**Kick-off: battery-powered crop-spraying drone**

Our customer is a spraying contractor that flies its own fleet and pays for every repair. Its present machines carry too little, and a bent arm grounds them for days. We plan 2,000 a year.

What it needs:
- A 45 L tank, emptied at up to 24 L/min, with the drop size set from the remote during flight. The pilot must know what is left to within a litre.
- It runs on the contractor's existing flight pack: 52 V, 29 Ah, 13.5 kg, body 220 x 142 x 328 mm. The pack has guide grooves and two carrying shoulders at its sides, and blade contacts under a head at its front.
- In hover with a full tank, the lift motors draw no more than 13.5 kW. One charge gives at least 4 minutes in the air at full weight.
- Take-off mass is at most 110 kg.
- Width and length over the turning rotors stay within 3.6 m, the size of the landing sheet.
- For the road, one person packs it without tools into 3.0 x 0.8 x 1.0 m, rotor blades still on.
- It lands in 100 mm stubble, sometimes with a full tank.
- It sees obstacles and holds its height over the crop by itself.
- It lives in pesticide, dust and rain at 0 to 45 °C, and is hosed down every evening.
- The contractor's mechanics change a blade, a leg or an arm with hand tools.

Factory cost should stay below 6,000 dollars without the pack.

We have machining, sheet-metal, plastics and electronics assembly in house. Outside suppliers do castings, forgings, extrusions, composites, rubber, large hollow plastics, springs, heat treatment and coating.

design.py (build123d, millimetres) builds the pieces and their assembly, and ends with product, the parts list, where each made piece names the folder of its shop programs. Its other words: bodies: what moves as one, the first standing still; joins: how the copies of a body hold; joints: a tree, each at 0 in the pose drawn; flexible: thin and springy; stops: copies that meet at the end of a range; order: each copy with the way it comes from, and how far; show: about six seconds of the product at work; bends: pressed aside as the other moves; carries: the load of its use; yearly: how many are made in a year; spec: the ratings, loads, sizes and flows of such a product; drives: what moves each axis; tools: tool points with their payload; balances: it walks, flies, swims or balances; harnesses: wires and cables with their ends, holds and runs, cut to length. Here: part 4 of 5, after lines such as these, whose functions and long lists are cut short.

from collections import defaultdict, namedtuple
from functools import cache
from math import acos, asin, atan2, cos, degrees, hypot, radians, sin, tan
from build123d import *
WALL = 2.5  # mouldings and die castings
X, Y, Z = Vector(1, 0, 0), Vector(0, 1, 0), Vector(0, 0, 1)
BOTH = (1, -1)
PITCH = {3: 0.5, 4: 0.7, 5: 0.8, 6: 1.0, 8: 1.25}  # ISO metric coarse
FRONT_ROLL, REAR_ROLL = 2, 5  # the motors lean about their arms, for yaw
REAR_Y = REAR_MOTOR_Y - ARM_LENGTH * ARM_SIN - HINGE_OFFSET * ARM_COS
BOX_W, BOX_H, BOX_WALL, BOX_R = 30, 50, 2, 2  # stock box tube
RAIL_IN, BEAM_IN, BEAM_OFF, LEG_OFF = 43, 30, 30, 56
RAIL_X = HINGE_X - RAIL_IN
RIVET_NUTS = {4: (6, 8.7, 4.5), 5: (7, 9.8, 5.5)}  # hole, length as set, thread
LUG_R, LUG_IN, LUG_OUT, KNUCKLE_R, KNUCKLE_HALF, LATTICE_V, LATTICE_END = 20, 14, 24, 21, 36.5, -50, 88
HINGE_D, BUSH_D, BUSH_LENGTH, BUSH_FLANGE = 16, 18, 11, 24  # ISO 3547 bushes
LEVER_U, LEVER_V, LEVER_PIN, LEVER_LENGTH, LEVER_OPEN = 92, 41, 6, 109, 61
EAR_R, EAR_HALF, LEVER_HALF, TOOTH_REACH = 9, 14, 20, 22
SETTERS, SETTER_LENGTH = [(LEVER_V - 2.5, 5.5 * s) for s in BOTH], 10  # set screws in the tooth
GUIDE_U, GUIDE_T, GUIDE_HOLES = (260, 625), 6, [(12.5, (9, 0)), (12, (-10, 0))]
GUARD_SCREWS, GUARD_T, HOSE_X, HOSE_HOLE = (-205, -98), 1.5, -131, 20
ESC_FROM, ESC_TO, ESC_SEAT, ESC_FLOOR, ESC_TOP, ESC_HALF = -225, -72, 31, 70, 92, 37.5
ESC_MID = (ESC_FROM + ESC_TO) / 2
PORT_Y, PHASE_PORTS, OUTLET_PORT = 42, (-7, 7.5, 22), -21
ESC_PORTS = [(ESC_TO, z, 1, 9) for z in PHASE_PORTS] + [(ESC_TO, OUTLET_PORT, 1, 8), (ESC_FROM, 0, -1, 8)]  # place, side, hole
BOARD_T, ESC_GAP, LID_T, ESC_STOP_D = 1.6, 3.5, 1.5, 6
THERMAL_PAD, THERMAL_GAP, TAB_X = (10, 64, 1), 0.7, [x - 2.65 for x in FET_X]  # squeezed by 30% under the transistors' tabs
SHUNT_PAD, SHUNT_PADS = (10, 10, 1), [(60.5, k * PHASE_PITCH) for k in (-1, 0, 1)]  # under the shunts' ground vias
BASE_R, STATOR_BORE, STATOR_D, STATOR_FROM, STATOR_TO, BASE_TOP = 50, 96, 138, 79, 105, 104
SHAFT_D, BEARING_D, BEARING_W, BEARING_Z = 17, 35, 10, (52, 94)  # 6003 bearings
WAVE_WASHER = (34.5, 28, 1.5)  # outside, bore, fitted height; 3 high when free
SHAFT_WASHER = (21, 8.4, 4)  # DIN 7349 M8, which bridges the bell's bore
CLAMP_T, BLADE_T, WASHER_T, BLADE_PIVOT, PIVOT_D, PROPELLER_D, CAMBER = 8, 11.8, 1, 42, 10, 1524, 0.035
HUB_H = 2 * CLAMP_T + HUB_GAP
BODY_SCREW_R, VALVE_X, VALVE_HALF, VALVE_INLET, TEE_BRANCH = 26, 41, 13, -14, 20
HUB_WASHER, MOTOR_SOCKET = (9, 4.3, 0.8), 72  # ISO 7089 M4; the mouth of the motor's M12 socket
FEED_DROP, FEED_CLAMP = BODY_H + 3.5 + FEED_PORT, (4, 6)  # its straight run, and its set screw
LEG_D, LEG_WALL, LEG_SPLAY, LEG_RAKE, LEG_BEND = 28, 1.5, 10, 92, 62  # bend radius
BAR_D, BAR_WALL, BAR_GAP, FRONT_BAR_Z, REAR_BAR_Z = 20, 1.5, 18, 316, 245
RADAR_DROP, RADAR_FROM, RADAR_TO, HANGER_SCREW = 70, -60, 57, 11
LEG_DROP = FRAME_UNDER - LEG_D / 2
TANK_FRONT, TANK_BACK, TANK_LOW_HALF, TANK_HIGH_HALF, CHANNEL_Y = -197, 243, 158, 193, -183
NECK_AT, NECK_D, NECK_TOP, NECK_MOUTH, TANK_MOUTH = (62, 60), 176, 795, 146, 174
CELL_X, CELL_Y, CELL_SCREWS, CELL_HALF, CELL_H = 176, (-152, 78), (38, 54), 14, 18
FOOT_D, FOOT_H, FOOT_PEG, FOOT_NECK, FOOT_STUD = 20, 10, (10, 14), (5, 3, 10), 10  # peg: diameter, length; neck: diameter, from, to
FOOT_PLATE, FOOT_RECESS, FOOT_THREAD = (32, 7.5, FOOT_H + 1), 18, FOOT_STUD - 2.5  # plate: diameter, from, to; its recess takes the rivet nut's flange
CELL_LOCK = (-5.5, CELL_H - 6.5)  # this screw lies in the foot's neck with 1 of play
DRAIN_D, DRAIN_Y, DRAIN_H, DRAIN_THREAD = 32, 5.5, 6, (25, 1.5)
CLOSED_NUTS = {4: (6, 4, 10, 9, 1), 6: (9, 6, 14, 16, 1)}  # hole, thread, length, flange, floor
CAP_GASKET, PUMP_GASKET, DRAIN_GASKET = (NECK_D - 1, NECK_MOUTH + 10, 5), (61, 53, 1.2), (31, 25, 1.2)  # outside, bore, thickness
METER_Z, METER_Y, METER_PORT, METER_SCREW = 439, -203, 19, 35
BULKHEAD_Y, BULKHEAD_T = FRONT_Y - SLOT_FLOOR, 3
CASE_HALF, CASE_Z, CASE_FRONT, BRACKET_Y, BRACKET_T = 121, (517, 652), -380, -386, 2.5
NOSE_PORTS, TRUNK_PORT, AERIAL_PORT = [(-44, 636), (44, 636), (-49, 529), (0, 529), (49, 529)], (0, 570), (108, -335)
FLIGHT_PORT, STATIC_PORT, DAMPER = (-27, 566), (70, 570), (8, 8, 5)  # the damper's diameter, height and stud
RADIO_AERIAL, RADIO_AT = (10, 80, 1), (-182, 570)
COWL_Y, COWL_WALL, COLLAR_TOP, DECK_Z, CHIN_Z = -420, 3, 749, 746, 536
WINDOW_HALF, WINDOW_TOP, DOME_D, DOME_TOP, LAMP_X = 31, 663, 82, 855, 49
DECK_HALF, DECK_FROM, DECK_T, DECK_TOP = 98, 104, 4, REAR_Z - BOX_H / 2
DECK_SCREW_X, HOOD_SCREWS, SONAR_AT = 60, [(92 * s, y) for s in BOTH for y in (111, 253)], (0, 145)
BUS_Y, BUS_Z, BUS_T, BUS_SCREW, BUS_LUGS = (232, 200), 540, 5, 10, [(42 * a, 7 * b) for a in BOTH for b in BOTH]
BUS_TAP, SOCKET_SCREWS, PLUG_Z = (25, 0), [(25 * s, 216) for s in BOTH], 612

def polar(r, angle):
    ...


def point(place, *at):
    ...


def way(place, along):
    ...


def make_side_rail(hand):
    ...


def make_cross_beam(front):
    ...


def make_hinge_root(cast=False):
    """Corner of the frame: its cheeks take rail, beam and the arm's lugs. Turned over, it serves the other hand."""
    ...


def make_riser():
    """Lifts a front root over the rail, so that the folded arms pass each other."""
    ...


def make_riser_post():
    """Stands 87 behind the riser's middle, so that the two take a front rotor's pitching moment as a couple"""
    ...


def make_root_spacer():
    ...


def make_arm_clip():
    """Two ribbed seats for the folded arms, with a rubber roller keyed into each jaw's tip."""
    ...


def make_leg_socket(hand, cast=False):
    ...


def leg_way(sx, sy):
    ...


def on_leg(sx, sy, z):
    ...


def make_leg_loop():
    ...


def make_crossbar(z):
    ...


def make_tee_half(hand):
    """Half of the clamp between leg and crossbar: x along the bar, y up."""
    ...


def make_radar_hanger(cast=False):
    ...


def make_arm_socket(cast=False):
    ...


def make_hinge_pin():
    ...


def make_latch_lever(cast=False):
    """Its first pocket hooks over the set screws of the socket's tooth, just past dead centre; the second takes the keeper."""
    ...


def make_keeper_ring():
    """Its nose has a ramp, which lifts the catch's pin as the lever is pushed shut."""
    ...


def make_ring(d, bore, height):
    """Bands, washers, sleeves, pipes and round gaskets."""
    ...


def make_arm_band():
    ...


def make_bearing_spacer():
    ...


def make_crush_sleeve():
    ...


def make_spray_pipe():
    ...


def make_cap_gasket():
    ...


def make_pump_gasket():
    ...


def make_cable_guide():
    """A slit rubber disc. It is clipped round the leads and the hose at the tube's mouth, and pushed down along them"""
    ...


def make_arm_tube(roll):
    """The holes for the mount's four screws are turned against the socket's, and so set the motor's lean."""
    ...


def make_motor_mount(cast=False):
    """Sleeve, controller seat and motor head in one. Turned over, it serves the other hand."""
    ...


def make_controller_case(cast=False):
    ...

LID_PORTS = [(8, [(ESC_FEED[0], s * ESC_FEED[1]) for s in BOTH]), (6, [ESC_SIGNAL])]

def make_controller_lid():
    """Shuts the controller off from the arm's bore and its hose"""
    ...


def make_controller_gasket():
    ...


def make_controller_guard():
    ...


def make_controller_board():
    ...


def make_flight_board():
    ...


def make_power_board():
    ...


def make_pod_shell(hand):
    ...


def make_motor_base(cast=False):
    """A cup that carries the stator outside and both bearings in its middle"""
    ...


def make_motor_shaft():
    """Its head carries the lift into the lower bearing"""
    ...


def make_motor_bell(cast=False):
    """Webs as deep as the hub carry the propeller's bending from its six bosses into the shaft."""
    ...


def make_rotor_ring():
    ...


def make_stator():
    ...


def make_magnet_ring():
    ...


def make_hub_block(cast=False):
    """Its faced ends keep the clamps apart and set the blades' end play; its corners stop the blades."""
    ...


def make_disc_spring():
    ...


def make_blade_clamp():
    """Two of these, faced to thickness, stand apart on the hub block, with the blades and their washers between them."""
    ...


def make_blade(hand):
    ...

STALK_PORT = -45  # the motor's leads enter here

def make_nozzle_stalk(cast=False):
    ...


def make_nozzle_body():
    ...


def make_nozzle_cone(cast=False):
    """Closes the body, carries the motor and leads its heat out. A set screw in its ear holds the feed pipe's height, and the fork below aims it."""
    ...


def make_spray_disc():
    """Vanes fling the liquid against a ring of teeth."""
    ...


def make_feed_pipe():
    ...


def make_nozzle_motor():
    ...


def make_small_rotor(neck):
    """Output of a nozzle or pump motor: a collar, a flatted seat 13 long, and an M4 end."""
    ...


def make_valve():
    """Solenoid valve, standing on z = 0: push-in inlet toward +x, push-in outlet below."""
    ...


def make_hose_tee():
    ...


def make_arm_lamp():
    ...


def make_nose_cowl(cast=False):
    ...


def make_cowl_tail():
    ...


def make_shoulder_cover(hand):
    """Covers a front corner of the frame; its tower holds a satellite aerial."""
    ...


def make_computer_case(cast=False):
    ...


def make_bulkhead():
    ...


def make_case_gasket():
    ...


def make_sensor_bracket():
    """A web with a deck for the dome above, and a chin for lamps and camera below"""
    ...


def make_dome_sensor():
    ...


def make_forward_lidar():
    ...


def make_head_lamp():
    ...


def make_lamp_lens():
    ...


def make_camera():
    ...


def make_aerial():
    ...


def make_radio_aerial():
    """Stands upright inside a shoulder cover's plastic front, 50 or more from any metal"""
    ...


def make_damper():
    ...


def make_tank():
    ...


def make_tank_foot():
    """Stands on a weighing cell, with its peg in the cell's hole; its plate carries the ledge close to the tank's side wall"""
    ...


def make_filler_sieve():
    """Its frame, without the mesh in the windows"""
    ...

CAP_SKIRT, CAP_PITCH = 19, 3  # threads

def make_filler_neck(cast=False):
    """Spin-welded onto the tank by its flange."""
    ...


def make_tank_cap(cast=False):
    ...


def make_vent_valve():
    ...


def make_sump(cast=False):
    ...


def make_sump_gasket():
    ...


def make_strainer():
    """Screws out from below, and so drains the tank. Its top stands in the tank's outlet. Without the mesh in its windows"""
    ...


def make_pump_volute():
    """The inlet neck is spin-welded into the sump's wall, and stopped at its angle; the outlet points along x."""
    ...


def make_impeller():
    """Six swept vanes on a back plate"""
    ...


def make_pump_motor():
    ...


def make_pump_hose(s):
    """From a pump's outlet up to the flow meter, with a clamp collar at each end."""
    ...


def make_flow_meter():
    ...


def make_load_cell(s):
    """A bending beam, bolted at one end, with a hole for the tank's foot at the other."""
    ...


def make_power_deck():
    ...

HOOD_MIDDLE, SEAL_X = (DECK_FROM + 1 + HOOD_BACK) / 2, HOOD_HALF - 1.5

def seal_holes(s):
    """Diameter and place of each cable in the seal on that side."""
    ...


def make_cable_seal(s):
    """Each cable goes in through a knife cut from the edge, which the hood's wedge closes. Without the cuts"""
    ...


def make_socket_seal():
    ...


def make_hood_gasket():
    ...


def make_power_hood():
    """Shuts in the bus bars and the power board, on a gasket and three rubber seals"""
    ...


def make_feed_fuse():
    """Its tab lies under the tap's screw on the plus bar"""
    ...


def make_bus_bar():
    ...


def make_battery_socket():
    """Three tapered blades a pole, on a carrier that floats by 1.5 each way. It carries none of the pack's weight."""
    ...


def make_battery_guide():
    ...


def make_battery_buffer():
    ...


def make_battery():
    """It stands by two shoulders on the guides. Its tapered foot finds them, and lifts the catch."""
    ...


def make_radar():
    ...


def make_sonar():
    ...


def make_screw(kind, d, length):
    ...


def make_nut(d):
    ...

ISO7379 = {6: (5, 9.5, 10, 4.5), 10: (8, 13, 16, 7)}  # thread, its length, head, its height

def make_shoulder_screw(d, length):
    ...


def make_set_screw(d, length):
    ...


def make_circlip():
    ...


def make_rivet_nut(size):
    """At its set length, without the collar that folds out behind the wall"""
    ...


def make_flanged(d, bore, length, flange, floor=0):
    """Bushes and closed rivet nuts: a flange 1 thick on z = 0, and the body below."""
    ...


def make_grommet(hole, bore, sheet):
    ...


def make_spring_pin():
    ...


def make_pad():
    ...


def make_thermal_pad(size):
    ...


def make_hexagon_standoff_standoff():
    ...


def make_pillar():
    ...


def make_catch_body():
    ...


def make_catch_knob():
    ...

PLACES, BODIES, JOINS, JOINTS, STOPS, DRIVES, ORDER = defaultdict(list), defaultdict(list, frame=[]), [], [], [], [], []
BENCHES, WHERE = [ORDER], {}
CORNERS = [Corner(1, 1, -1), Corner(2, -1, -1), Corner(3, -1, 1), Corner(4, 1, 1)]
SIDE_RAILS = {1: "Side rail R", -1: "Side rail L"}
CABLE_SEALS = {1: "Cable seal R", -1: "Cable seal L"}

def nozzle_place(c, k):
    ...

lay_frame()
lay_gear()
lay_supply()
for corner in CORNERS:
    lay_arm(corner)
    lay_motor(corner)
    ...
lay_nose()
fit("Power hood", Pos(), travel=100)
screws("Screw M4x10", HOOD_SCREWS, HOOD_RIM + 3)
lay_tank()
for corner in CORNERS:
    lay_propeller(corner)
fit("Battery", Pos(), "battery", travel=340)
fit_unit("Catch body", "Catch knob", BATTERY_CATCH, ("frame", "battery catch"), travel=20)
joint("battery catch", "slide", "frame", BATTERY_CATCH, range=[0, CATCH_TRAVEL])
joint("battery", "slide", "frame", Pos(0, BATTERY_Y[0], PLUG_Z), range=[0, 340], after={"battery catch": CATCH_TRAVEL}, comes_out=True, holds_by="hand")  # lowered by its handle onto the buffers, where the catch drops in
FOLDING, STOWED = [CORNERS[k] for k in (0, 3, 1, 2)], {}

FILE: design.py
for corner in FOLDING:
    hinge = next(j for j in JOINTS if j["name"] == corner.body)
    hinge["after"] = STOWED | hinge["after"]
    STOWED = hinge["after"] | {corner.body: corner.fold}

# Wiring
#
# 52 V: battery (switch, precharge, main fuse), 500 A blade socket, bus bars. Hovering and spraying draw 280 A, and 315 A from a tired pack.
#   Each lift motor: the bridge on its controller board, 65 A in hover by "Arm n". At 0.213 N m per A rms, "Phases n" carry
#     94 A in hover, 118 A at the rated torque and 188 A for seconds. At the rated torque the twelve transistors lose 75 W in all,
#     and stand 45 K over the air. The angle comes from three signed currents and three phase voltages.
#   Each disc motor: its own driver, fused at 4 A on the controller board, by "Nozzle n". The driver limits at 3 A, so that
#     the disc slows from 12,000 rpm at 4 L/min to 9,900 at 6, and the drops coarsen.
#   Each valve or arm lamp: a switch and a 0.25 A fuse on the controller board.
#   Power board: a 10 A fuse on the plus bar, by "Board feed". Each pump: its own driver, 3 A, fused at 4 A, by "Tank feed" and "Tank".
#   Flight board: a 0.5 A fuse, by "Flight trunk"; the 12 V of "Trunk" backs it up through a diode.
# 12 V, 5 A: converter on the power board. Radar, sonar and flow meter, and by "Trunk" dome, lidar, camera and the pair of head lamps, each with its own fuse.
# 12 V, 1 A: converter on each controller board, for its gate drivers; it doesn't leave the case.
# 3.3 V: on each board, for its processor; on the power board also for the four load cells.
# Each lift controller takes its throttle from the lift bus (CAN at 500 kbit/s, which allows stubs of 5.5 m), and from a pulse line of its own
# through an optocoupler. Sensors, scale and pumps share a second CAN bus; a disc motor has only a speed and a tacho line.
# On the power board each kind of lead has a series of plug to itself: PH for the arms, ZH for the load cells, XH for radar and sonar.
# The remote's stop command shuts the bridges, the battery's switch cuts everything, and the valves close without power.
# The boards are conformal-coated, and grommets that several wires share are closed with silicone

HARNESSES = []
BODY = Location()
CAN_PAIR = [("CANH", "yellow", 0.05), ("CANL", "green", 0.05)]
LIFT_PAIR = [("LIFT_H", "yellow", 0.05), ("LIFT_L", "green", 0.05)]
RAIL_TIES, LUG_Z = {"aft": 60, "mid": -40, "fore": -150}, BUS_Z + BUS_T


def led(place, *points):
    return [list(point(place, *p)) for p in points]


def plug(board, ref, **more):
    return {"board": board, "ref": ref, "keyed": f"label {ref}", **more}


def end_on(copy, at, out, by="lead", place=None):
    """An end on a copy, in that copy's coordinates unless a place is given."""
    place = place or WHERE[copy]
    return {"on": copy, "by": by, "at": led(place, at)[0], "out": list(way(place, out))}


def hold(at, along, place=BODY, **how):
    return {**how, "at": led(place, at)[0], "along": list(way(place, along))}


def rail_ties(s, x, d, **moved):
    """A bundle of that diameter under a rail: thick ones are tied to it, thin ones taped."""
    rail = f"{SIDE_RAILS[s]}-1"
    how = {"tie": rail} if d > 10 else {"by": "tape", "on": rail}
    return {name: hold((s * x, y, DECK_TOP - d / 2 - 0.2), -Y, **how) for name, y in (RAIL_TIES | moved).items()}


def guides(c, hole):
    names = [f"Cable guide-{2 * c.n - 1 + k}" for k in (0, 1)]
    return {key: hold((*GUIDE_HOLES[hole][1], GUIDE_T / 2), Z, WHERE[name], by=name, after=name) for key, name in zip(("tip", "root"), names)}


def sealed(s, hole):
    """Where a cable leaves the power hood."""
    return hold((s * SEAL_X, *seal_holes(s)[hole][1]), X * s, by=f"{CABLE_SEALS[s]}-1")


def nearest(piece, to):
    return min((name for name in WHERE if name.startswith(piece)), key=lambda name: (WHERE[name].position - Vector(to)).length)


def grommet(near, piece="Grommet", **more):
    name = nearest(piece, near)
    return hold((0, 0, -1), Z, WHERE[name], by=name, **more)


def lug(x, y, out):
    return end_on(nearest("Terminal", (x, y, LUG_Z)), (x, y, LUG_Z), out, "ring M5", BODY) | {"row": [0, 0, 1]}


def harness(name, after, ends, holds, runs, wires=(), cables=(), later=None):
    """With later, it is wired to the board that after names on the bench, and its other ends and its holds follow at that step."""
    lengths = iter(FREE_LENGTHS.get(name, ()))
    runs = [[next(lengths, 0) if item == 0 else item for item in run] for run in runs]
    runs = [{"via": run, "cover": "braid"} if wires and any(open_air in run for open_air in ("root", "mid", "high", "low")) else run for run in runs]
    for item in (*ends.values(), *holds.values()):
        if later and item.get("board", item.get("on")) != after:
            item.setdefault("after", later)
    HARNESSES.append({"name": name, "after": after, "ends": ends, "holds": holds, "runs": runs, "wires": list(wires), "cables": list(cables)})


def strands(a, b, size, cores, pins=None):
    """Single wires from the pins of a, to those of b in turn."""
    return [[net, f"{a}.{pins[k] if pins else k + 1}", f"{b}.{k + 1}", f"{size} silicone {colour}", amps] for k, (net, colour, amps) in enumerate(cores)]


def pair(amps, plus="+12V", minus="GND"):
    return [(plus, "red", amps), (minus, "black", amps)]


def cable(kind, d, a, b, cores):
    return [{"kind": kind, "d": d, "from": a, "to": b, "cores": [[net, str(k), str(k), colour, amps] for k, (net, colour, amps) in enumerate(cores, 1)]}]


def wire_arm(c):
    s, esc, up = c.sx, f"Controller board-{c.n}", c.hand
    x, (plus_y, minus_y) = s * BUS_LUGS[0][0], (y + c.sy * BUS_LUGS[0][1] for y in BUS_Y)
    ends = {"plus": lug(x, plus_y, X * s), "minus": lug(x, minus_y, X * s), "hub": plug("Power board-1", f"J{2 + c.n}"),
            "feed": plug(esc, "J1"), "back": plug(esc, "J2"), "can": plug(esc, "J3", fitted_in_place=True)}
    hinge = led(c.root, (-35, -2, 6 * up), (-6, 18, 7 * up)) + led(c.arm, (50, -4, 8 * up), (150, 8, 8 * up))
    if c.rear:
        holds = {"fork": hold((s * 130, 236, 552), Vector(s, 0.2, 0))}
        runs = [["fork", 0, *hinge, "root"]]
    else:
        holds = {"fork": hold((s * 159.5, 158, 534), -Y, tie=f"{SIDE_RAILS[s]}-1")} | rail_ties(s, 176, 12.6)
        runs = [["fork", 0, [s * 161, 108, 514], "aft", 0, "mid", 0, "fore", 0, [s * 160, -199, 510], [s * 128, -228, 530], [s * 112, -238, 585], [s * 138, -250, 628], *hinge, "root"]]
    runs.append(["root", 0, *led(c.arm, (450, 10, 0)), "tip"])
    for source, pole, sink, (x, z) in zip(("plus", "minus", "hub"), ("plus", "minus", "signal"), ("feed", "back", "can"), [at for _, centres in LID_PORTS for at in centres]):
        holds[f"{pole} seal"] = sealed(s, f"{pole} {'rear' if c.rear else 'front'}")
        holds[f"{pole} lid"] = grommet(point(c.tip, ESC_MID + x, ESC_SEAT, z), "Lid grommet", after=f"@lid {c.n}")
        joining = [[s * 130, 122, 545], [s * 163, 102, 512], "aft"] if pole == "signal" and not c.rear else ["fork"]
        runs += [[source, 0, f"{pole} seal", 0, *joining], ["tip", 0, f"{pole} lid", 0, sink]]
    wires = [["+52V", "plus.1", "feed.1", "AWG8 silicone red", 65], ["GND", "minus.1", "back.1", "AWG8 silicone black", 65]]
    signals = cable("4x0.14 screened cable, twisted pairs", 3.5, "hub", "can", [*LIFT_PAIR, (f"THROTTLE{c.n}>THROTTLE", "white", 0.01), ("GND>RETURN", "black", 0.01)])  # its screen joins pin 4 at the hub
    harness(f"Arm {c.n}", esc, ends, holds | guides(c, 0), runs, wires, signals, later=f"@{c.body} tube")

    ends, holds, runs, wires = {}, {}, [], []
    for k, (phase, z) in enumerate(zip("UVW", PHASE_PORTS)):
        x, y = polar(60, 130 + 10 * (k - 1) * up)
        ends |= {"pad" + phase: plug(esc, f"J{4 + k}"), "coil" + phase: end_on(f"Stator-{c.n}", (x, y * up, STATOR_FROM - 7), -Z, "solder")}
        holds[phase] = grommet(point(c.tip, ESC_TO, PORT_Y, z))
        runs.append(["pad" + phase, 0, phase, 0, *led(c.motor, (x, y * up, z * up + 28)), "coil" + phase])
        wires.append([phase, f"pad{phase}.1", f"coil{phase}.1", "AWG6 silicone black", 118])
    harness(f"Phases {c.n}", esc, ends, holds, runs, wires, later=f"@motor {c.n}")


def outlet_way(c, outer):
    """From a controller's outlet through the grommet at that end of its case."""
    x, z, s, _ = ESC_PORTS[3 if outer else 4]
    over = [(-185, 39, -25), (-150, 41, -28), (-120, 43, -30)] if outer else [(-200, 38, 14)]
    return led(c.tip, *over, (x - 12 * s, PORT_Y, z), (x + 5 * s, PORT_Y, z))


def wire_lamp(c):
    ends = {"esc": plug(f"Controller board-{c.n}", "J7", fitted_in_place=True), "lamp": end_on(f"Arm lamp-{c.n}", (-8, 19 * c.hand, -4), Y * c.hand, "solder")}
    run = ["esc", 0, *outlet_way(c, True), *led(c.motor, (-35, 39 * c.hand, -32), (-21, 32 * c.hand, -42)), "lamp"]
    harness(f"Arm lamp {c.n}", ends["esc"]["board"], ends, {}, [run], strands("esc", "lamp", "AWG24", pair(0.05, "AUX1", "LOAD1"), (5, 6)), later=f"Arm lamp-{c.n}")


def wire_nozzles(c):
    s, up = c.sx, c.hand
    for k in (0, 1):
        n, side, stalk = 2 * c.n - 5 + k, up * (1 - 2 * k), nozzle_place(c, k)
        ends = {"esc": plug(f"Controller board-{c.n}", f"J{8 - k}", fitted_in_place=True), "motor": end_on(f"Nozzle motor-{n}", (0, 0, MOTOR_SOCKET), Z, "M12 4") | {"fitted_in_place": True, "after": f"Nozzle motor-{n}"},
                "valve": end_on(f"Solenoid valve-{n}", (-10, 7 * side, 62), Z, "solder")}
        holds = {"tie": hold((0, 24.2 * side, -24), -Z, stalk, tie=f"Nozzle stalk-{n}")}
        runs = [["esc", 0, *outlet_way(c, k), *led(stalk, (8 * k, 35 * side, 4)), "tie", 0, *led(stalk, (0, 25 * side, STALK_PORT + 3), (0, 16 * side, STALK_PORT - 1)), "motor"],
                ["tie", 0, *led(stalk, (12, 24 * side, -34), (26, 12 * side, -22)), "valve"]]
        wires = strands("esc", "motor", "AWG22", pair(3, f"DISC{2 - k}") + [(f"SPEED{2 - k}", "white", 0.01), (f"TACHO{2 - k}", "yellow", 0.01)])
        wires += strands("esc", "valve", "AWG24", pair(0.06, f"AUX{2 - k}", f"LOAD{2 - k}"), (5, 6))
        harness(f"Nozzle {n}", ends["esc"]["board"], ends, holds, runs, wires, later=f"@cone disc {n}")
    ends = {"meter": end_on("Flow meter-1", (s * (METER_PORT + 2), METER_Y, METER_Z + 48), Z, "fitting"), "tee": end_on(f"Hose tee-{c.n - 2}", (2, 0, TEE_BRANCH), Z, "fitting")}
    run = ["meter", 0, [s * 45, -222, 534], [s * 110, -232, 525], [s * 166, -202, 498], "fore", 0, "mid", 0, "aft", 0, [s * 165, 115, 497], [s * 116, 170, 515], [s * 128, 228, 535],
           *led(c.root, (-40, -9, -7 * up), (-2, 18, -7 * up)), *led(c.arm, (55, -6, -8 * up), (150, -6, -9 * up)), "root", 0, *led(c.arm, (450, -10, 0)), "tip", 0, *led(c.motor, (-145, 0, -2)), "tee"]
    harness(f"Spray hose {c.n - 2}", ends["tee"]["on"], ends, rail_ties(s, 188, 12, aft=30) | guides(c, 1), [run], cables=[{"kind": "black PU hose", "d": 12, "from": "meter", "to": "tee"}], later="Flow meter-1")


def wire_body():
    hub = "Power board-1"
    ends = {"plus": end_on("Feed fuse-1", (0, 28, 22), Y), "minus": lug(BUS_TAP[0], BUS_Y[1], -Y), "hub": plug(hub, "J1")}
    harness("Board feed", "Socket seal-1", ends, {}, [["hub", 0, [-12, 184, 574], "plus"], ["hub", 0, [16, 174, 570], "minus"]],
            [["+52V", "hub.2", "plus.1", "AWG16 silicone red", 7], ["GND", "hub.1", "minus.1", "AWG16 silicone black", 7]])
    run = ["hub", 0, "seal", 0, [124, 132, 552], [156, 112, 518], "aft", 0, "mid", 0, "fore", 0, [148, -200, 520], [60, -225, 555], [0, -270, TRUNK_PORT[1]], [0, -310, TRUNK_PORT[1]], "nose"]
    harness("Trunk", "Flight board-1", {"hub": plug(hub, "J2"), "nose": plug("Flight board-1", "J1")}, rail_ties(1, 166.5, 6) | {"seal": sealed(1, "branch")}, [run],
            cables=cable("4x0.5 cable, twisted pairs", 6, "hub", "nose", pair(3.3, "TRUNK>+12V") + CAN_PAIR), later="@nose")
    x, z = FLIGHT_PORT
    holds = {name: hold((2.7 + BOX_W / 2 - RAIL_X, y, 556), -Y, by="tape", on="Side rail L-1") for name, y in (("aft", 110), ("mid", -20), ("fore", -150))} | {"seal": sealed(-1, "flight")}
    run = ["hub", 0, "seal", 0, [-140, 162, 562], "aft", 0, "mid", 0, "fore", 0, [-148, -200, 558], [-80, -212, 562], [x, -270, z], [x, -310, z], "nose"]
    cores = pair(0.05, "FLIGHT") + LIFT_PAIR + [(f"THROTTLE{n}", colour, 0.01) for n, colour in enumerate(("white", "grey", "blue", "brown"), 1)]
    harness("Flight trunk", "Flight board-1", {"hub": plug(hub, "J14"), "nose": plug("Flight board-1", "J10", fitted_in_place=True)}, holds, [run], cables=cable("8x0.14 screened cable, twisted pairs", 5, "hub", "nose", cores), later="@nose")
    ends = {"hub": plug(hub, "J9"), "sonar": end_on("Sonar-1", (-24, 0, -6), -X)}
    holds = {"seal": sealed(-1, "sensor"), "tape": hold((-85, SONAR_AT[1], DECK_TOP - DECK_T - 2), X, by="tape", on="Power deck-1")}
    harness("Sonar", "Cable seal L-1", ends, holds, [["hub", 0, "seal", 0, [-114, 150, 545], "tape", 0, "sonar"]], cables=cable("4x0.14 cable, twisted pairs", 3.5, "hub", "sonar", pair(0.05, "SONAR") + CAN_PAIR))

    behind = Vector(0, LEG_DROP, LEG_RAKE).normalized()
    holds = {name: hold(on_leg(1, 1, z) + behind * (LEG_D / 2 + 2), leg_way(1, 1), tie="Leg loop-1") for name, z in (("high", 430), ("low", 310))}
    holds["bar"] = hold(Vector(120, on_leg(1, 1, REAR_BAR_Z).Y, REAR_BAR_Z) + behind * (BAR_D / 2 + 2), -X, tie="Rear crossbar-1")
    holds |= {"seal": sealed(1, "sensor"), "beam": hold((114, REAR_Y + BEAM_OFF - 6, DECK_TOP - 2), Vector(0.35, 1, 0), by="tape", on="Rear beam-1")}
    run = ["hub", 0, "seal", 0, [106, 174, 556], [106, 210, 524], "beam", 0, [140, 322, 502], [178, 342, 472], "high", 0, "low", 0, [205, 382, 250], "bar", 0, "radar"]
    harness("Radar", "Cable seal L-1", {"hub": plug(hub, "J8"), "radar": end_on("Radar-1", (RADAR_TO, 27, 22), X)}, holds, [run], cables=cable("4x0.14 cable, twisted pairs", 3.5, "hub", "radar", pair(0.85, "RADAR") + CAN_PAIR))

    bridge = [*pair(0.01, "+3V3"), ("SIG+", "green", 0.001), ("SIG-", "white", 0.001)]
    for c, cell in zip(CORNERS, ("B-1", "A-1", "A-2", "B-2")):
        s, top = c.sx, DECK_TOP + BOX_H + 1.7
        ends, holds = {"hub": plug(hub, f"J{9 + c.n}"), "cell": end_on(f"Load cell {cell}", (0, 62, 5), Y)}, {"seal": sealed(s, "cell rear" if c.rear else "cell front")}
        run = ["hub", 0, "seal", 0, [s * 150, 172, 578], "cell"]
        if not c.rear:
            holds |= {"side": hold((s * 164.3, 104, 578), -Y, by="tape", on=f"Load cell {cell[0]}-2"), "rail": hold((s * 170, 10, top), -Y, by="tape", on=f"{SIDE_RAILS[s]}-1")}
            run = ["hub", 0, "seal", 0, [s * 140, 138, 578], "side", 0, "rail", 0, "cell"]
        harness(f"Load cell {c.n}", "Load cell A-2", ends, holds, [run], cables=cable("4x0.08 screened cable", 3, "hub", "cell", bridge))

    parting = {"by": "Deutsch 8", "at": [-108, -210, 488], "row": [0, 0, 1]}
    ends = {"hub": plug(hub, "J7"), "tank": parting | {"out": [-1, 0, 0], "mates": "Tank.frame", "after": "Flow meter-1"}}
    run = ["hub", 0, "seal", 0, [-124, 132, 552], [-156, 112, 518], "aft", 0, "mid", 0, "fore", 0, [-163, -190, 495], "tank"]
    cores = [*pair(0.1, "METER"), *CAN_PAIR, ("GND", "blue", 2.9), ("GND", "grey", 2.9), ("PUMP2", "brown", 2.9), ("PUMP1", "white", 2.9)]
    harness("Tank feed", "Cable seal L-1", ends, rail_ties(-1, 166.5, 6) | {"seal": sealed(-1, "branch")}, [run], cables=cable("8x0.34 cable, twisted pairs", 6, "hub", "tank", cores))
    ends = {"frame": parting | {"out": [1, 0, 0], "mates": "Tank feed.tank"}, "meter": end_on("Flow meter-1", (-30, METER_Y, METER_Z - 14), -X)} | {f"pump{n}": end_on(f"Pump motor-{n}", (32.5, 0, 30), X) for n in (1, 2)}
    holds = {name: hold((x, y, z), -Z, by="tape", on="Tank-1") for name, x, y, z in (("high", -56, TANK_FRONT - 0.6, 460), ("low", 0, CHANNEL_Y - 3, 350))}
    runs = [["frame", 0, "high", 0, [-50, -201, 400], [-20, -188, 385], "low"], ["high", 0, "meter"], ["low", 0, "pump1"], ["low", 0, "pump2"]]
    wires = strands("frame", "meter", "AWG22", pair(0.1, "METER") + CAN_PAIR)
    for n, before in ((1, "meter"), (2, "pump1")):
        wires += strands("frame", f"pump{n}", "AWG22", pair(2.9, f"PUMP{n}"), (9 - n, 4 + n)) + strands(before, f"pump{n}", "AWG26", pair(0) + CAN_PAIR)[2:]
    harness("Tank", "Flow meter-1", ends, holds, runs, wires)


def wire_nose():
    board = "Flight board-1"
    units = [("Dome", "J2", end_on("Dome sensor-1", (-32, COWL_Y + 12, DECK_Z), -Z), pair(0.7, "DOME") + CAN_PAIR), ("Lidar", "J3", end_on("Forward lidar-1", (WINDOW_HALF, -412, 636), X), pair(0.85, "LIDAR") + CAN_PAIR),
             ("Head lamp 2", "J6", end_on("Head lamp-2", (0, 14, -7), Y), pair(0.7, "LAMPS", "LAMP2")), ("Camera", "J4", end_on("Camera-1", (0, 12, -7), Y), pair(0.35, "CAMERA") + CAN_PAIR),
             ("Head lamp 1", "J5", end_on("Head lamp-1", (0, 14, -7), Y), pair(0.7, "LAMPS", "LAMP1"))]
    for (name, ref, unit, cores), (x, z) in zip(units, NOSE_PORTS):
        run = ["board", 0, [x, -345, z], [x, CASE_FRONT + 8, z], [x, BRACKET_Y - 1, z], "unit"]
        harness(name, "@sensors", {"board": plug(board, ref, fitted_in_place=True), "unit": unit}, {}, [run], strands("board", "unit", "AWG26", cores))
    for n, s in enumerate(BOTH, 1):
        x, y = s * AERIAL_PORT[0], AERIAL_PORT[1]
        run = ["board", 0, [x, y, 635], [x, y, 655], [s * 135, -323, 661], "aerial"]
        ends = {"board": plug(board, f"J{6 + n}", exit=[s, 0, 0]), "aerial": end_on(f"Satellite aerial-{n}", (0, 0, -42), -Z)}
        harness(f"Aerial {n}", board, ends, {}, [run], cables=[{"kind": "coax", "d": 1.13, "from": "board", "to": "aerial"}], later=f"@shoulder {s:+}")
    x, y = -AERIAL_PORT[0] + 2, AERIAL_PORT[1]
    ends = {"board": plug(board, "J9", exit=[-1, 0, 0]), "aerial": end_on("Radio aerial-1", (0, 0, RADIO_AERIAL[2]), Z)}
    run = ["board", 0, [x, y, 620], [x, y, 657], [-128, -350, 658], [-150, -365, 610], "aerial"]
    harness("Radio aerial", board, ends, {}, [run], cables=[{"kind": "coax", "d": 1.13, "from": "board", "to": "aerial"}], later="@shoulder -1")


FREE_LENGTHS = {  # from each end or hold to the next, in the order of the runs
    "Arm 1": [110, 105, 115, 595, 380, 30, 120, 64, 33, 30, 100, 67, 33, 46, 155, 75, 25],
    "Phases 1": [68, 81, 66, 102, 65, 125],
    "Arm lamp 1": [240],
    "Arm 2": [110, 110, 115, 595, 380, 30, 120, 67, 33, 30, 100, 64, 33, 45, 155, 75, 25],
    "Phases 2": [68, 110, 66, 86, 65, 65],
    "Arm lamp 2": [210],
    "Arm 3": [408, 380, 30, 50, 64, 33, 30, 59, 67, 33, 90, 53, 80, 25],
    "Phases 3": [68, 81, 66, 102, 65, 125],
    "Nozzle 1": [135, 160, 60],
    "Nozzle 2": [255, 160, 60],
    "Spray hose 1": [265, 110, 72, 620, 380, 108],
    "Arm 4": [408, 380, 30, 50, 67, 33, 30, 59, 64, 33, 90, 53, 80, 25],
    "Phases 4": [68, 110, 66, 86, 65, 65],
    "Nozzle 3": [135, 160, 60],
    "Nozzle 4": [230, 160, 60],
    "Spray hose 2": [265, 110, 72, 620, 380, 108],
    "Board feed": [58, 61],
    "Trunk": [60, 160, 105, 115, 320],
    "Flight trunk": [64, 125, 135, 135, 300],
    "Sonar": [64, 110, 64],
    "Radar": [64, 155, 172, 130, 170, 90],
    "Load cell 1": [44, 110, 105, 105],
    "Load cell 2": [43, 110, 105, 105],
    "Load cell 3": [43, 125],
    "Load cell 4": [44, 125],
    "Tank feed": [58, 160, 105, 115, 88],
    "Tank": [46, 145, 50, 135, 135],
    "Dome": [190],
    "Lidar": [105],
    "Head lamp 2": [115],
    "Camera": [90],
    "Head lamp 1": [115],
    "Aerial 1": [160],
    "Aerial 2": [155],
    "Radio aerial": [280],
}

for corner in CORNERS:
    wire_arm(corner)
    (wire_nozzles if corner.rear else wire_lamp)(corner)
wire_body()
wire_nose()

if __name__ == "__main__":
    assembly = Compound(children=[
        *[place * make_side_rail(1) for place in PLACES["Side rail R"]],  # Side rail R
        *[place * make_side_rail(-1) for place in PLACES["Side rail L"]],  # Side rail L
        *[place * make_cross_beam(True) for place in PLACES["Front beam"]],  # Front beam
        *[place * make_cross_beam(False) for place in PLACES["Rear beam"]],  # Rear beam
        *[place * make_hinge_root() for place in PLACES["Hinge root"]],  # Hinge root
        *[place * make_riser() for place in PLACES["Riser"]],  # Riser
        *[place * make_arm_clip() for place in PLACES["Arm clip"]],  # Arm clip
        *[place * make_leg_socket(1) for place in PLACES["Leg socket A"]],  # Leg socket A
        *[place * make_leg_socket(-1) for place in PLACES["Leg socket B"]],  # Leg socket B
        *[place * make_leg_loop() for place in PLACES["Leg loop"]],  # Leg loop
        *[place * make_crossbar(FRONT_BAR_Z) for place in PLACES["Front crossbar"]],  # Front crossbar
        *[place * make_crossbar(REAR_BAR_Z) for place in PLACES["Rear crossbar"]],  # Rear crossbar
        *[place * make_tee_half(1) for place in PLACES["Tee half A"]],  # Tee half A
        *[place * make_tee_half(-1) for place in PLACES["Tee half B"]],  # Tee half B
        *[place * make_radar_hanger() for place in PLACES["Radar hanger"]],  # Radar hanger
        *[place * make_arm_socket() for place in PLACES["Arm socket"]],  # Arm socket
        *[place * make_latch_lever() for place in PLACES["Latch lever"]],  # Latch lever
        *[place * make_keeper_ring() for place in PLACES["Keeper ring"]],  # Keeper ring
        *[place * make_arm_band() for place in PLACES["Arm band"]],  # Arm band
        *[place * make_cable_guide() for place in PLACES["Cable guide"]],  # Cable guide
        *[place * make_motor_mount() for place in PLACES["Motor mount"]],  # Motor mount
        *[place * make_controller_case() for place in PLACES["Controller case"]],  # Controller case
        *[place * make_controller_guard() for place in PLACES["Controller guard"]],  # Controller guard
        *[place * make_controller_board() for place in PLACES["Controller board"]],  # Controller board
        *[place * make_pod_shell(1) for place in PLACES["Pod shell A"]],  # Pod shell A
        *[place * make_pod_shell(-1) for place in PLACES["Pod shell B"]],  # Pod shell B
        *[place * make_motor_base() for place in PLACES["Motor base"]],  # Motor base
        *[place * make_motor_shaft() for place in PLACES["Motor shaft"]],  # Motor shaft
        *[place * make_bearing_spacer() for place in PLACES["Bearing spacer"]],  # Bearing spacer
        *[place * make_motor_bell() for place in PLACES["Motor bell"]],  # Motor bell
        *[place * make_rotor_ring() for place in PLACES["Rotor ring"]],  # Rotor ring
        *[place * make_blade_clamp() for place in PLACES["Blade clamp"]],  # Blade clamp
        *[place * make_hub_block() for place in PLACES["Hub block"]],  # Hub block
        *[place * make_crush_sleeve() for place in PLACES["Crush sleeve"]],  # Crush sleeve
        *[place * make_nozzle_stalk() for place in PLACES["Nozzle stalk"]],  # Nozzle stalk
        *[place * make_nozzle_body() for place in PLACES["Nozzle body"]],  # Nozzle body
        *[place * make_nozzle_cone() for place in PLACES["Nozzle cone"]],  # Nozzle cone
        *[place * make_spray_disc() for place in PLACES["Spray disc"]],  # Spray disc
        *[place * make_feed_pipe() for place in PLACES["Feed pipe"]],  # Feed pipe
        *[place * make_spray_pipe() for place in PLACES["Spray pipe"]],  # Spray pipe
        *[place * make_nose_cowl() for place in PLACES["Nose cowl"]],  # Nose cowl
        *[place * make_cowl_tail() for place in PLACES["Cowl tail"]],  # Cowl tail
        *[place * make_shoulder_cover(1) for place in PLACES["Shoulder cover R"]],  # Shoulder cover R
        *[place * make_shoulder_cover(-1) for place in PLACES["Shoulder cover L"]],  # Shoulder cover L
        *[place * make_computer_case() for place in PLACES["Computer case"]],  # Computer case
        *[place * make_bulkhead() for place in PLACES["Bulkhead"]],  # Bulkhead
        *[place * make_sensor_bracket() for place in PLACES["Sensor bracket"]],  # Sensor bracket
        *[place * make_flight_board() for place in PLACES["Flight board"]],  # Flight board
        *[place * make_tank() for place in PLACES["Tank"]],  # Tank
        *[place * make_filler_neck() for place in PLACES["Filler neck"]],  # Filler neck
        *[place * make_tank_cap() for place in PLACES["Tank cap"]],  # Tank cap
        *[place * make_cap_gasket() for place in PLACES["Cap gasket"]],  # Cap gasket
        *[place * make_sump() for place in PLACES["Sump"]],  # Sump
        *[place * make_case_gasket() for place in PLACES["Case gasket"]],  # Case gasket
        *[place * make_sump_gasket() for place in PLACES["Sump gasket"]],  # Sump gasket
        *[place * make_strainer() for place in PLACES["Strainer"]],  # Strainer
        *[place * make_pump_volute() for place in PLACES["Pump volute"]],  # Pump volute
        *[place * make_impeller() for place in PLACES["Impeller"]],  # Impeller
        *[place * make_pump_gasket() for place in PLACES["Pump gasket"]],  # Pump gasket
        *[place * make_power_deck() for place in PLACES["Power deck"]],  # Power deck
        *[place * make_power_hood() for place in PLACES["Power hood"]],  # Power hood
        *[place * make_power_board() for place in PLACES["Power board"]],  # Power board
        *[place * make_bus_bar() for place in PLACES["Bus bar"]],  # Bus bar
        *[place * make_battery_guide() for place in PLACES["Battery guide"]],  # Battery guide
        *[place * make_riser_post() for place in PLACES["Riser post"]],  # Riser post
        *[place * make_root_spacer() for place in PLACES["Root spacer"]],  # Root spacer
        *[place * make_hinge_pin() for place in PLACES["Hinge pin"]],  # Hinge pin
        *[place * make_controller_lid() for place in PLACES["Controller lid"]],  # Controller lid
        *[place * make_controller_gasket() for place in PLACES["Controller gasket"]],  # Controller gasket
        *[place * make_tank_foot() for place in PLACES["Tank foot"]],  # Tank foot
        *[place * make_hood_gasket() for place in PLACES["Hood gasket"]],  # Hood gasket
        *[place * make_cable_seal(1) for place in PLACES["Cable seal R"]],  # Cable seal R
        *[place * make_cable_seal(-1) for place in PLACES["Cable seal L"]],  # Cable seal L
        *[place * make_socket_seal() for place in PLACES["Socket seal"]],  # Socket seal
        *[place * make_battery_buffer() for place in PLACES["Battery buffer"]],  # Battery buffer
        *[place * make_arm_tube(-FRONT_ROLL) for place in PLACES["Arm tube front R"]],  # Arm tube front R
        *[place * make_arm_tube(FRONT_ROLL) for place in PLACES["Arm tube front L"]],  # Arm tube front L
        *[place * make_arm_tube(-REAR_ROLL) for place in PLACES["Arm tube rear L"]],  # Arm tube rear L
        *[place * make_arm_tube(REAR_ROLL) for place in PLACES["Arm tube rear R"]],  # Arm tube rear R
        *[place * make_blade(1) for place in PLACES["Blade CCW"]],  # Blade CCW
        *[place * make_blade(-1) for place in PLACES["Blade CW"]],  # Blade CW
        *[place * make_stator() for place in PLACES["Stator"]],  # Stator
        *[place * make_magnet_ring() for place in PLACES["Magnet ring"]],  # Magnet ring
        *[place * make_ring(BEARING_D, 22.9, BEARING_W) for place in PLACES["Bearing outer ring"]],  # Bearing outer ring
        *[place * make_ring(22.8, SHAFT_D, BEARING_W) for place in PLACES["Bearing inner ring"]],  # Bearing inner ring
        *[place * make_spring_pin() for place in PLACES["Bell pin"]],  # Bell pin
        *[place * make_shoulder_screw(LEVER_PIN, 2 * LEVER_HALF) for place in PLACES["Lever pin"]],  # Lever pin
        *[place * make_set_screw(8, SETTER_LENGTH) for place in PLACES["Latch setter"]],  # Latch setter
        *[place * make_set_screw(*FEED_CLAMP) for place in PLACES["Feed clamp screw"]],  # Feed clamp screw
        *[place * make_disc_spring() for place in PLACES["Disc spring"]],  # Disc spring
        *[place * make_circlip() for place in PLACES["Hinge circlip"]],  # Hinge circlip
        *[place * make_ring(*WAVE_WASHER) for place in PLACES["Wave washer"]],  # Wave washer
        *[place * make_ring(*HUB_WASHER) for place in PLACES["Washer M4"]],  # Washer M4
        *[place * make_rivet_nut(4) for place in PLACES["Rivet nut M4"]],  # Rivet nut M4
        *[place * make_rivet_nut(5) for place in PLACES["Rivet nut M5"]],  # Rivet nut M5
        *[place * make_screw("ISO7380", 4, 12) for place in PLACES["Sealing screw M4x12"]],  # Sealing screw M4x12
        *[place * make_ring(*SHAFT_WASHER) for place in PLACES["Shaft washer"]],  # Shaft washer
        *[place * make_ring(38, 10.2, WASHER_T) for place in PLACES["Blade washer"]],  # Blade washer
        *[place * make_shoulder_screw(PIVOT_D, HUB_H) for place in PLACES["Blade bolt"]],  # Blade bolt
        *[place * make_ring(BUSH_D + 0.04, HINGE_D + 0.02, LUG_OUT - LUG_IN) for place in PLACES["Lug bush"]],  # Lug bush
        *[place * make_flanged(BUSH_D + 0.04, HINGE_D + 0.02, BUSH_LENGTH, BUSH_FLANGE) for place in PLACES["Hinge bush"]],  # Hinge bush
        *[place * make_catch_body() for place in PLACES["Catch body"]],  # Catch body
        *[place * make_catch_knob() for place in PLACES["Catch knob"]],  # Catch knob
        *[place * make_pad() for place in PLACES["Clip pad"]],  # Clip pad
        *[place * make_thermal_pad(THERMAL_PAD) for place in PLACES["Thermal pad"]],  # Thermal pad
        *[place * make_thermal_pad(SHUNT_PAD) for place in PLACES["Shunt thermal pad"]],  # Shunt thermal pad
        *[place * make_arm_lamp() for place in PLACES["Arm lamp"]],  # Arm lamp
        *[place * make_nozzle_motor() for place in PLACES["Nozzle motor"]],  # Nozzle motor
        *[place * make_small_rotor(4) for place in PLACES["Nozzle rotor"]],  # Nozzle rotor
        *[place * make_valve() for place in PLACES["Solenoid valve"]],  # Solenoid valve
        *[place * make_hose_tee() for place in PLACES["Hose tee"]],  # Hose tee
        *[place * make_pump_motor() for place in PLACES["Pump motor"]],  # Pump motor
        *[place * make_small_rotor(1.5) for place in PLACES["Pump rotor"]],  # Pump rotor
        *[place * make_ring(*DRAIN_GASKET) for place in PLACES["Drain gasket"]],  # Drain gasket
        *[place * make_filler_sieve() for place in PLACES["Filler sieve"]],  # Filler sieve
        *[place * make_pump_hose(1) for place in PLACES["Pump hose R"]],  # Pump hose R
        *[place * make_pump_hose(-1) for place in PLACES["Pump hose L"]],  # Pump hose L
        *[place * make_flow_meter() for place in PLACES["Flow meter"]],  # Flow meter
        *[place * make_flanged(*CLOSED_NUTS[4]) for place in PLACES["Closed rivet nut"]],  # Closed rivet nut
        *[place * make_flanged(*CLOSED_NUTS[6]) for place in PLACES["Closed rivet nut M6"]],  # Closed rivet nut M6
        *[place * make_vent_valve() for place in PLACES["Vent valve"]],  # Vent valve
        *[place * make_load_cell(1) for place in PLACES["Load cell A"]],  # Load cell A
        *[place * make_load_cell(-1) for place in PLACES["Load cell B"]],  # Load cell B
        *[place * make_dome_sensor() for place in PLACES["Dome sensor"]],  # Dome sensor
        *[place * make_forward_lidar() for place in PLACES["Forward lidar"]],  # Forward lidar
        *[place * make_head_lamp() for place in PLACES["Head lamp"]],  # Head lamp
        *[place * make_lamp_lens() for place in PLACES["Lamp lens"]],  # Lamp lens
        *[place * make_camera() for place in PLACES["Camera"]],  # Camera
        *[place * make_aerial() for place in PLACES["Satellite aerial"]],  # Satellite aerial
        *[place * make_radar() for place in PLACES["Radar"]],  # Radar
        *[place * make_sonar() for place in PLACES["Sonar"]],  # Sonar
        *[place * make_battery() for place in PLACES["Battery"]],  # Battery
        *[place * make_battery_socket() for place in PLACES["Battery socket"]],  # Battery socket
        *[place * make_pillar() for place in PLACES["Pillar"]],  # Pillar
        *[place * make_vent_valve() for place in PLACES["Static vent"]],  # Static vent
        *[place * make_radio_aerial() for place in PLACES["Radio aerial"]],  # Radio aerial
        *[place * make_damper() for place in PLACES["Board damper"]],  # Board damper
        *[place * make_feed_fuse() for place in PLACES["Feed fuse"]],  # Feed fuse
        *[place * make_screw("ISO4762", 6, 150) for place in PLACES["Tie bolt M6x150"]],  # Tie bolt M6x150
        *[place * make_screw("ISO4762", 6, 160) for place in PLACES["Tie bolt M6x160"]],  # Tie bolt M6x160
        *[place * make_hexagon_standoff_standoff() for place in PLACES["Standoff"]],  # Standoff
        *[place * make_grommet(8, 6.6, WALL) for place in PLACES["Grommet 8"]],  # Grommet 8
        *[place * make_grommet(9, 7.2, WALL) for place in PLACES["Grommet 9"]],  # Grommet 9
        *[place * make_grommet(8, 6.2, LID_T) for place in PLACES["Lid grommet 8"]],  # Lid grommet 8
        *[place * make_grommet(6, 3.5, LID_T) for place in PLACES["Lid grommet 6"]],  # Lid grommet 6
        *[place * make_grommet(8, 0, WALL) for place in PLACES["Blind grommet 8"]],  # Blind grommet 8
        *[place * make_grommet(12, 9, WALL) for place in PLACES["Grommet 12"]],  # Grommet 12
        *[place * make_grommet(20, 15, BULKHEAD_T) for place in PLACES["Grommet 20"]],  # Grommet 20

        *[place * make_grommet(HOSE_HOLE, 0, GUARD_T) for place in PLACES["Blind grommet 20"]],  # Blind grommet 20
        *[place * make_screw("ISO4762", 5, 16) for place in PLACES["Cap screw M5x16"]],  # Cap screw M5x16
        *[place * make_screw("ISO4762", 5, 40) for place in PLACES["Cap screw M5x40"]],  # Cap screw M5x40
        *[place * make_screw("ISO4762", 5, 90) for place in PLACES["Cap screw M5x90"]],  # Cap screw M5x90
        *[place * make_screw("ISO4762", 6, 12) for place in PLACES["Cap screw M6x12"]],  # Cap screw M6x12
        *[place * make_screw("ISO4762", 6, 70) for place in PLACES["Cap screw M6x70"]],  # Cap screw M6x70
        *[place * make_screw("ISO4762", 6, 75) for place in PLACES["Cap screw M6x75"]],  # Cap screw M6x75
        *[place * make_screw("ISO4762", 8, 16) for place in PLACES["Cap screw M8x16"]],  # Cap screw M8x16
        *[place * make_nut(4) for place in PLACES["Lock nut M4"]],  # Lock nut M4
        *[place * make_nut(5) for place in PLACES["Lock nut M5"]],  # Lock nut M5
        *[place * make_nut(6) for place in PLACES["Lock nut M6"]],  # Lock nut M6
        *[place * make_nut(8) for place in PLACES["Lock nut M8"]],  # Lock nut M8
        *[place * make_screw("ISO7380", 3, 10) for place in PLACES["Screw M3x10"]],  # Screw M3x10
        *[place * make_screw("ISO7380", 3, 6) for place in PLACES["Screw M3x6"]],  # Screw M3x6
        *[place * make_screw("ISO7380", 3, 8) for place in PLACES["Screw M3x8"]],  # Screw M3x8
        *[place * make_screw("ISO7380", 4, 10) for place in PLACES["Screw M4x10"]],  # Screw M4x10
        *[place * make_screw("ISO7380", 4, 12) for place in PLACES["Screw M4x12"]],  # Screw M4x12
        *[place * make_screw("ISO7380", 4, 35) for place in PLACES["Screw M4x35"]],  # Screw M4x35
        *[place * make_screw("ISO7380", 3, 4) for place in PLACES["Screw M3x4"]],  # Screw M3x4
        *[place * make_screw("ISO7380", 3, 12) for place in PLACES["Screw M3x12"]],  # Screw M3x12
        *[place * make_screw("ISO7380", 5, 20) for place in PLACES["Screw M5x20"]],  # Screw M5x20
        *[place * make_screw("ISO7380", 5, 25) for place in PLACES["Screw M5x25"]],  # Screw M5x25
        *[place * make_screw("ISO7380", 5, 10) for place in PLACES["Screw M5x10"]],  # Screw M5x10
        *[place * make_screw("ISO7380", 5, 12) for place in PLACES["Screw M5x12"]],  # Screw M5x12
        *[place * make_screw("ISO7380", 5, 16) for place in PLACES["Screw M5x16"]],  # Screw M5x16
        *[place * make_screw("ISO7380", 5, 30) for place in PLACES["Screw M5x30"]],  # Screw M5x30
        *[place * make_screw("ISO7380", 5, 45) for place in PLACES["Screw M5x45"]],  # Screw M5x45
        *[place * make_screw("ISO7380", 5, 8) for place in PLACES["Screw M5x8"]],  # Screw M5x8
        *[place * make_screw("TAPPING", 2.9, 13) for place in PLACES["Tapping screw 2.9x13"]],  # Tapping screw 2.9x13
        *[place * make_screw("TAPPING", 4.2, 16) for place in PLACES["Tapping screw 4.2x16"]],  # Tapping screw 4.2x16
        *[place * make_screw("ISO7380", 5, 6) for place in PLACES["Terminal screw M5x6"]],  # Terminal screw M5x6
        *[place * make_screw("ISO7380", 5, 8) for place in PLACES["Terminal screw M5x8"]],  # Terminal screw M5x8
    ])

# The foundry brings the A356 castings to T6. The legs are bent freshly quenched, and then aged to T6.
AL6061, AL6063, AL5052, A356, A380 = (f"aluminium {grade}" for grade in ("6061-T6", "6063-T6", "5052-H32", "A356", "A380"))
NYLON, EPDM, BLACK_ANODISED = "PA6-GF30", "rubber EPDM", "#232325 anodised"
FOAM = "foam"  # closed-cell EPDM
A4 = "stainless steel 316"  # metric screws and nuts in class 80
BLACK_PAINT, BLACK_PLASTIC, GREY_PLASTIC, LIGHT_PLASTIC, BLUE_PLASTIC = "#202022 paint", "#1e1e20 plastic", "#565963 plastic", "#73767f plastic", "#1f66c4 plastic"
LIFT_MOTOR = "frameless outrunner motor 138 x 26, 55 rpm/V, 52 V 4 kW"
NOZZLE_MOTOR = "sealed brushless motor 42 x 62 with driver, speed input, tacho and M12 socket, 52 V 150 W"
PUMP_MOTOR = "canned brushless pump motor 62 x 66 with CAN driver, 52 V 150 W"
CATCH, HEAD_LAMP = "short index plunger M8x1, pin 4, travel 5", "four-LED head lamp 12 V 8 W"


def thread(male, d, start, along, length, pitch=None):
    return {"male": male, "d": d, "pitch": pitch or PITCH[d], "from": list(start), "to": list(Vector(start) + along * length)}


def made(folder, material, finish, threads=None):
    return {"folder": folder, "material": material, "finish": finish, **({"threads": threads} if threads else {})}


def bought(name, material, finish, grams, threads=None):
    return {"bought": name, "material": material, "finish": finish, "grams": grams, **({"threads": threads} if threads else {})}


def shoulder_screw(d, length, grams):
    size, reach = ISO7379[d][:2]
    return bought(f"shoulder screw {d} x {length}, M{size}, ISO 7379, 12.9, black zinc flake", "alloy steel 12.9", "blackened steel", grams, [thread(True, size, (0, 0, 0), -Z, reach)])


def rivet_nut(size, grams):
    _, length, threaded = RIVET_NUTS[size]
    return bought(f"blind rivet nut M{size}, small countersunk head, sheet 0.5-3", A4, "stainless steel", grams, [thread(False, size, (0, 0, -length), Z, threaded)])


def spin(turns, spraying):
    """All rotors after so many turns, diagonal pairs alike, with pumps and discs if it sprays."""
    small = [f"disc {n}" for n in (1, 2, 3, 4)] + ["impeller 1", "impeller 2"]
    return {**{f"rotor {c.n}": 360 * turns * c.hand for c in CORNERS}, **{name: 720 * turns for name in small if spraying}}


CHIN_THREADS = [thread(False, 3, (9 * s, 0, 0), -Z, 8) for s in BOTH]
CELL_THREADS = [thread(False, 5, (-CELL_HALF, *CELL_LOCK), X, 2 * CELL_HALF)]

product = {
    "name": "Agricultural spraying drone",
    "yearly": 2000,
    "pieces": {
        "Side rail R": made("side_rail_r", AL6061, BLACK_ANODISED),
        "Side rail L": made("side_rail_l", AL6061, BLACK_ANODISED),
        "Front beam": made("front_beam", AL6061, BLACK_ANODISED),
        "Rear beam": made("rear_beam", AL6061, BLACK_ANODISED),
        "Hinge root": made("hinge_root", A356, BLACK_PAINT),
        "Riser": made("riser", AL6063, BLACK_ANODISED),
        "Arm clip": made("arm_clip", NYLON, BLACK_PLASTIC),
        "Leg socket A": made("leg_socket_a", A380, BLACK_PAINT),
        "Leg socket B": made("leg_socket_b", A380, BLACK_PAINT),
        "Leg loop": made("leg_loop", AL6061, BLACK_ANODISED),
        "Front crossbar": made("front_crossbar", AL6061, BLACK_ANODISED),
        "Rear crossbar": made("rear_crossbar", AL6061, BLACK_ANODISED),
        "Tee half A": made("tee_half_a", NYLON, BLACK_PLASTIC),
        "Tee half B": made("tee_half_b", NYLON, BLACK_PLASTIC),
        "Radar hanger": made("radar_hanger", NYLON, BLACK_PLASTIC),
        "Arm socket": made("arm_socket", A356, BLACK_PAINT),
        "Latch lever": made("latch_lever", A380, BLACK_PAINT),
        "Keeper ring": made("keeper_ring", NYLON, BLACK_PLASTIC),
        "Arm band": made("arm_band", EPDM, "black rubber"),
        "Cable guide": made("cable_guide", EPDM, "black rubber"),
        "Motor mount": made("motor_mount", A380, BLACK_PAINT),
        "Controller case": made("controller_case", A380, BLACK_PAINT),
        "Controller guard": made("controller_guard", AL5052, BLACK_ANODISED),
        "Controller board": made("controller_board", "FR4", "green"),
        "Pod shell A": made("pod_shell_a", "ASA", GREY_PLASTIC),
        "Pod shell B": made("pod_shell_b", "ASA", GREY_PLASTIC),
        "Motor base": made("motor_base", A380, BLACK_PAINT),
        "Motor shaft": made("motor_shaft", "stainless steel 420", "stainless steel"),
        "Bearing spacer": made("bearing_spacer", AL6061, "aluminium"),
        "Motor bell": made("motor_bell", A380, BLACK_PAINT),
        "Rotor ring": made("rotor_ring", "mild steel S235", BLACK_PAINT),
        "Blade clamp": made("blade_clamp", AL6061, BLACK_ANODISED),
        "Hub block": made("hub_block", A380, BLACK_PAINT),
        "Crush sleeve": made("crush_sleeve", AL6061, "aluminium"),
        "Nozzle stalk": made("nozzle_stalk", NYLON, BLACK_PLASTIC),
        "Nozzle body": made("nozzle_body", AL6061, "#14498c anodised"),
        "Nozzle cone": made("nozzle_cone", A380, BLACK_PAINT),
        "Spray disc": made("spray_disc", "acetal (POM)", BLACK_PLASTIC),
        "Feed pipe": made("feed_pipe", "stainless steel 316", "stainless steel"),
        "Spray pipe": made("spray_pipe", "PA6", BLACK_PLASTIC),
        "Nose cowl": made("nose_cowl", "ASA", BLUE_PLASTIC),
        "Cowl tail": made("cowl_tail", "ASA", BLUE_PLASTIC),
        "Shoulder cover R": made("shoulder_cover_r", "ASA", LIGHT_PLASTIC),
        "Shoulder cover L": made("shoulder_cover_l", "ASA", LIGHT_PLASTIC),
        "Computer case": made("computer_case", A380, BLACK_PAINT),
        "Bulkhead": made("bulkhead", AL5052, BLACK_ANODISED),
        "Sensor bracket": made("sensor_bracket", AL5052, BLACK_ANODISED),
        "Flight board": made("flight_board", "FR4", "green"),
        "Tank": made("tank", "HDPE", "#d8d8d0 plastic"),
        "Filler neck": made("filler_neck", "HDPE", "#d8d8d0 plastic", [thread(True, NECK_D, (0, 0, NECK_TOP), -Z, 16, CAP_PITCH)]),
        "Tank cap": made("tank_cap", "PP", "#6c6c6e plastic", [thread(False, NECK_D, (0, 0, -CAP_SKIRT), Z, 16, CAP_PITCH)]),
        "Cap gasket": made("cap_gasket", FOAM, "black rubber"),
        "Sump": made("sump", "PP-GF30", BLACK_PLASTIC),
        "Case gasket": made("case_gasket", FOAM, "black rubber"),
        "Sump gasket": made("sump_gasket", FOAM, "black rubber"),
        "Strainer": bought("screw-in suction strainer M25 x 1.5, 50 mesh", "PP", BLACK_PLASTIC, 14, [thread(True, DRAIN_THREAD[0], (0, 0, 0), Z, 9, DRAIN_THREAD[1])]),
        "Pump volute": made("pump_volute", "PP-GF30", BLACK_PLASTIC),
        "Impeller": made("impeller", "PP-GF30", BLACK_PLASTIC),
        "Pump gasket": made("pump_gasket", EPDM, "black rubber"),
        "Power deck": made("power_deck", AL5052, BLACK_ANODISED),
        "Power hood": made("power_hood", "PC-ABS V0", BLACK_PLASTIC),
        "Power board": made("power_board", "FR4", "green"),
        "Bus bar": made("bus_bar", "copper", "tin"),
        "Battery guide": made("battery_guide", AL6063, BLACK_ANODISED),
        "Riser post": made("riser_post", AL6061, BLACK_ANODISED),
        "Root spacer": made("root_spacer", AL6061, BLACK_ANODISED),
        "Hinge pin": made("hinge_pin", "stainless steel 420", "stainless steel"),
        "Controller lid": made("controller_lid", AL5052, BLACK_ANODISED),
        "Controller gasket": made("controller_gasket", FOAM, "black rubber"),
        "Tank foot": made("tank_foot", AL6061, BLACK_ANODISED, [thread(True, 6, (0, 0, FOOT_H + FOOT_STUD), -Z, FOOT_THREAD)]),
        "Hood gasket": made("hood_gasket", FOAM, "black rubber"),
        "Cable seal R": made("cable_seal_r", EPDM, "black rubber"),
        "Cable seal L": made("cable_seal_l", EPDM, "black rubber"),
        "Socket seal": made("socket_seal", EPDM, "black rubber"),
        "Battery buffer": made("battery_buffer", EPDM, "black rubber"),
        **{c.tube: bought(f"carbon fibre tube 50 x 46 x 603, insulating glass ply on both ends, drilled at {c.roll} deg", "carbon fibre", "#1c1c1e plastic", 280) for c in CORNERS},
        "Blade CCW": bought("carbon folding propeller blade, 60 inch, CCW", "carbon fibre", "#2a2a2c plastic", 270),
        "Blade CW": bought("carbon folding propeller blade, 60 inch, CW", "carbon fibre", "#2a2a2c plastic", 270),
        "Stator": bought(LIFT_MOTOR, "electrical steel and copper", "#30241e paint", 1050),
        "Magnet ring": bought(LIFT_MOTOR, "NdFeB", "nickel", 270),
        "Bearing outer ring": {"bought": "BEARING 6003"},
        "Bearing inner ring": {"bought": "BEARING 6003"},
        "Bell pin": bought("slotted spring pin ISO 8752 3 x 6", "stainless spring steel 301", "stainless steel", 0.2),
        "Lever pin": shoulder_screw(LEVER_PIN, 2 * LEVER_HALF, 13),
        "Latch setter": {"bought": "ISO4026 M8x10", "material": "stainless steel 316"},
        "Disc spring": bought("disc spring DIN 2093 C, 20 x 10.2 x 0.5, 254 N", "stainless spring steel 301", "stainless steel", 0.91) | {"flexible": True},
        "Hinge circlip": bought("shaft circlip DIN 471 16 x 1, groove 15.2 x 1.1", "stainless spring steel 301", "stainless steel", 0.8) | {"flexible": True},
        "Wave washer": bought("bearing preload wave washer 28 x 34.5, 3 high when free, 120 N at 1.5", "stainless spring steel 301", "stainless steel", 1.3),
        "Washer M4": {"bought": "ISO7089 M4", "material": A4},
        "Feed clamp screw": {"bought": "ISO4026 M4x6", "material": A4},
        "Rivet nut M4": rivet_nut(4, 1.1),
        "Rivet nut M5": rivet_nut(5, 1.6),
        "Sealing screw M4x12": bought("sealing screw M4 x 12, FKM ring let into its button head", A4, "stainless steel", 1.5, [thread(True, 4, (0, 0, 0), -Z, 12)]),
        "Shaft washer": bought("heavy washer 8.4 x 21 x 4, DIN 7349", "stainless steel 304", "stainless steel", 9),
        "Blade washer": bought("thrust washer 10.2 x 38 x 1, PTFE-lined", "stainless steel 316", "stainless steel", 7),
        "Blade bolt": shoulder_screw(PIVOT_D, HUB_H, 33),
        "Lug bush": bought("plain composite bush 16 x 18 x 10", "mild steel strip with sintered bronze and PTFE lining", "tin-plated steel", 4),
        "Hinge bush": bought("flanged composite bush 16 x 18 x 12, flange 24", "mild steel strip with sintered bronze and PTFE lining", "tin-plated steel", 6),
        "Catch body": bought(CATCH, "stainless steel 303", "blackened steel", 4, [thread(True, 8, (0, 0, 0), -Z, 8, 1)]),
        "Catch knob": bought(CATCH, "steel pin with a PA6 knob", "#e8691a plastic", 5),
        "Clip pad": bought("rubber cord 8 x 20, 60 Shore A", EPDM, "black rubber", 1.2),
        "Thermal pad": bought("self-adhesive thermal pad 64 x 10 x 1, 6 W/mK", "silicone", "grey rubber", 2),
        "Shunt thermal pad": bought("self-adhesive thermal pad 10 x 10 x 1, 6 W/mK", "silicone", "grey rubber", 0.3),
        "Arm lamp": bought("LED navigation lamp 52 V 2 W", "PC", BLACK_PLASTIC, 18),
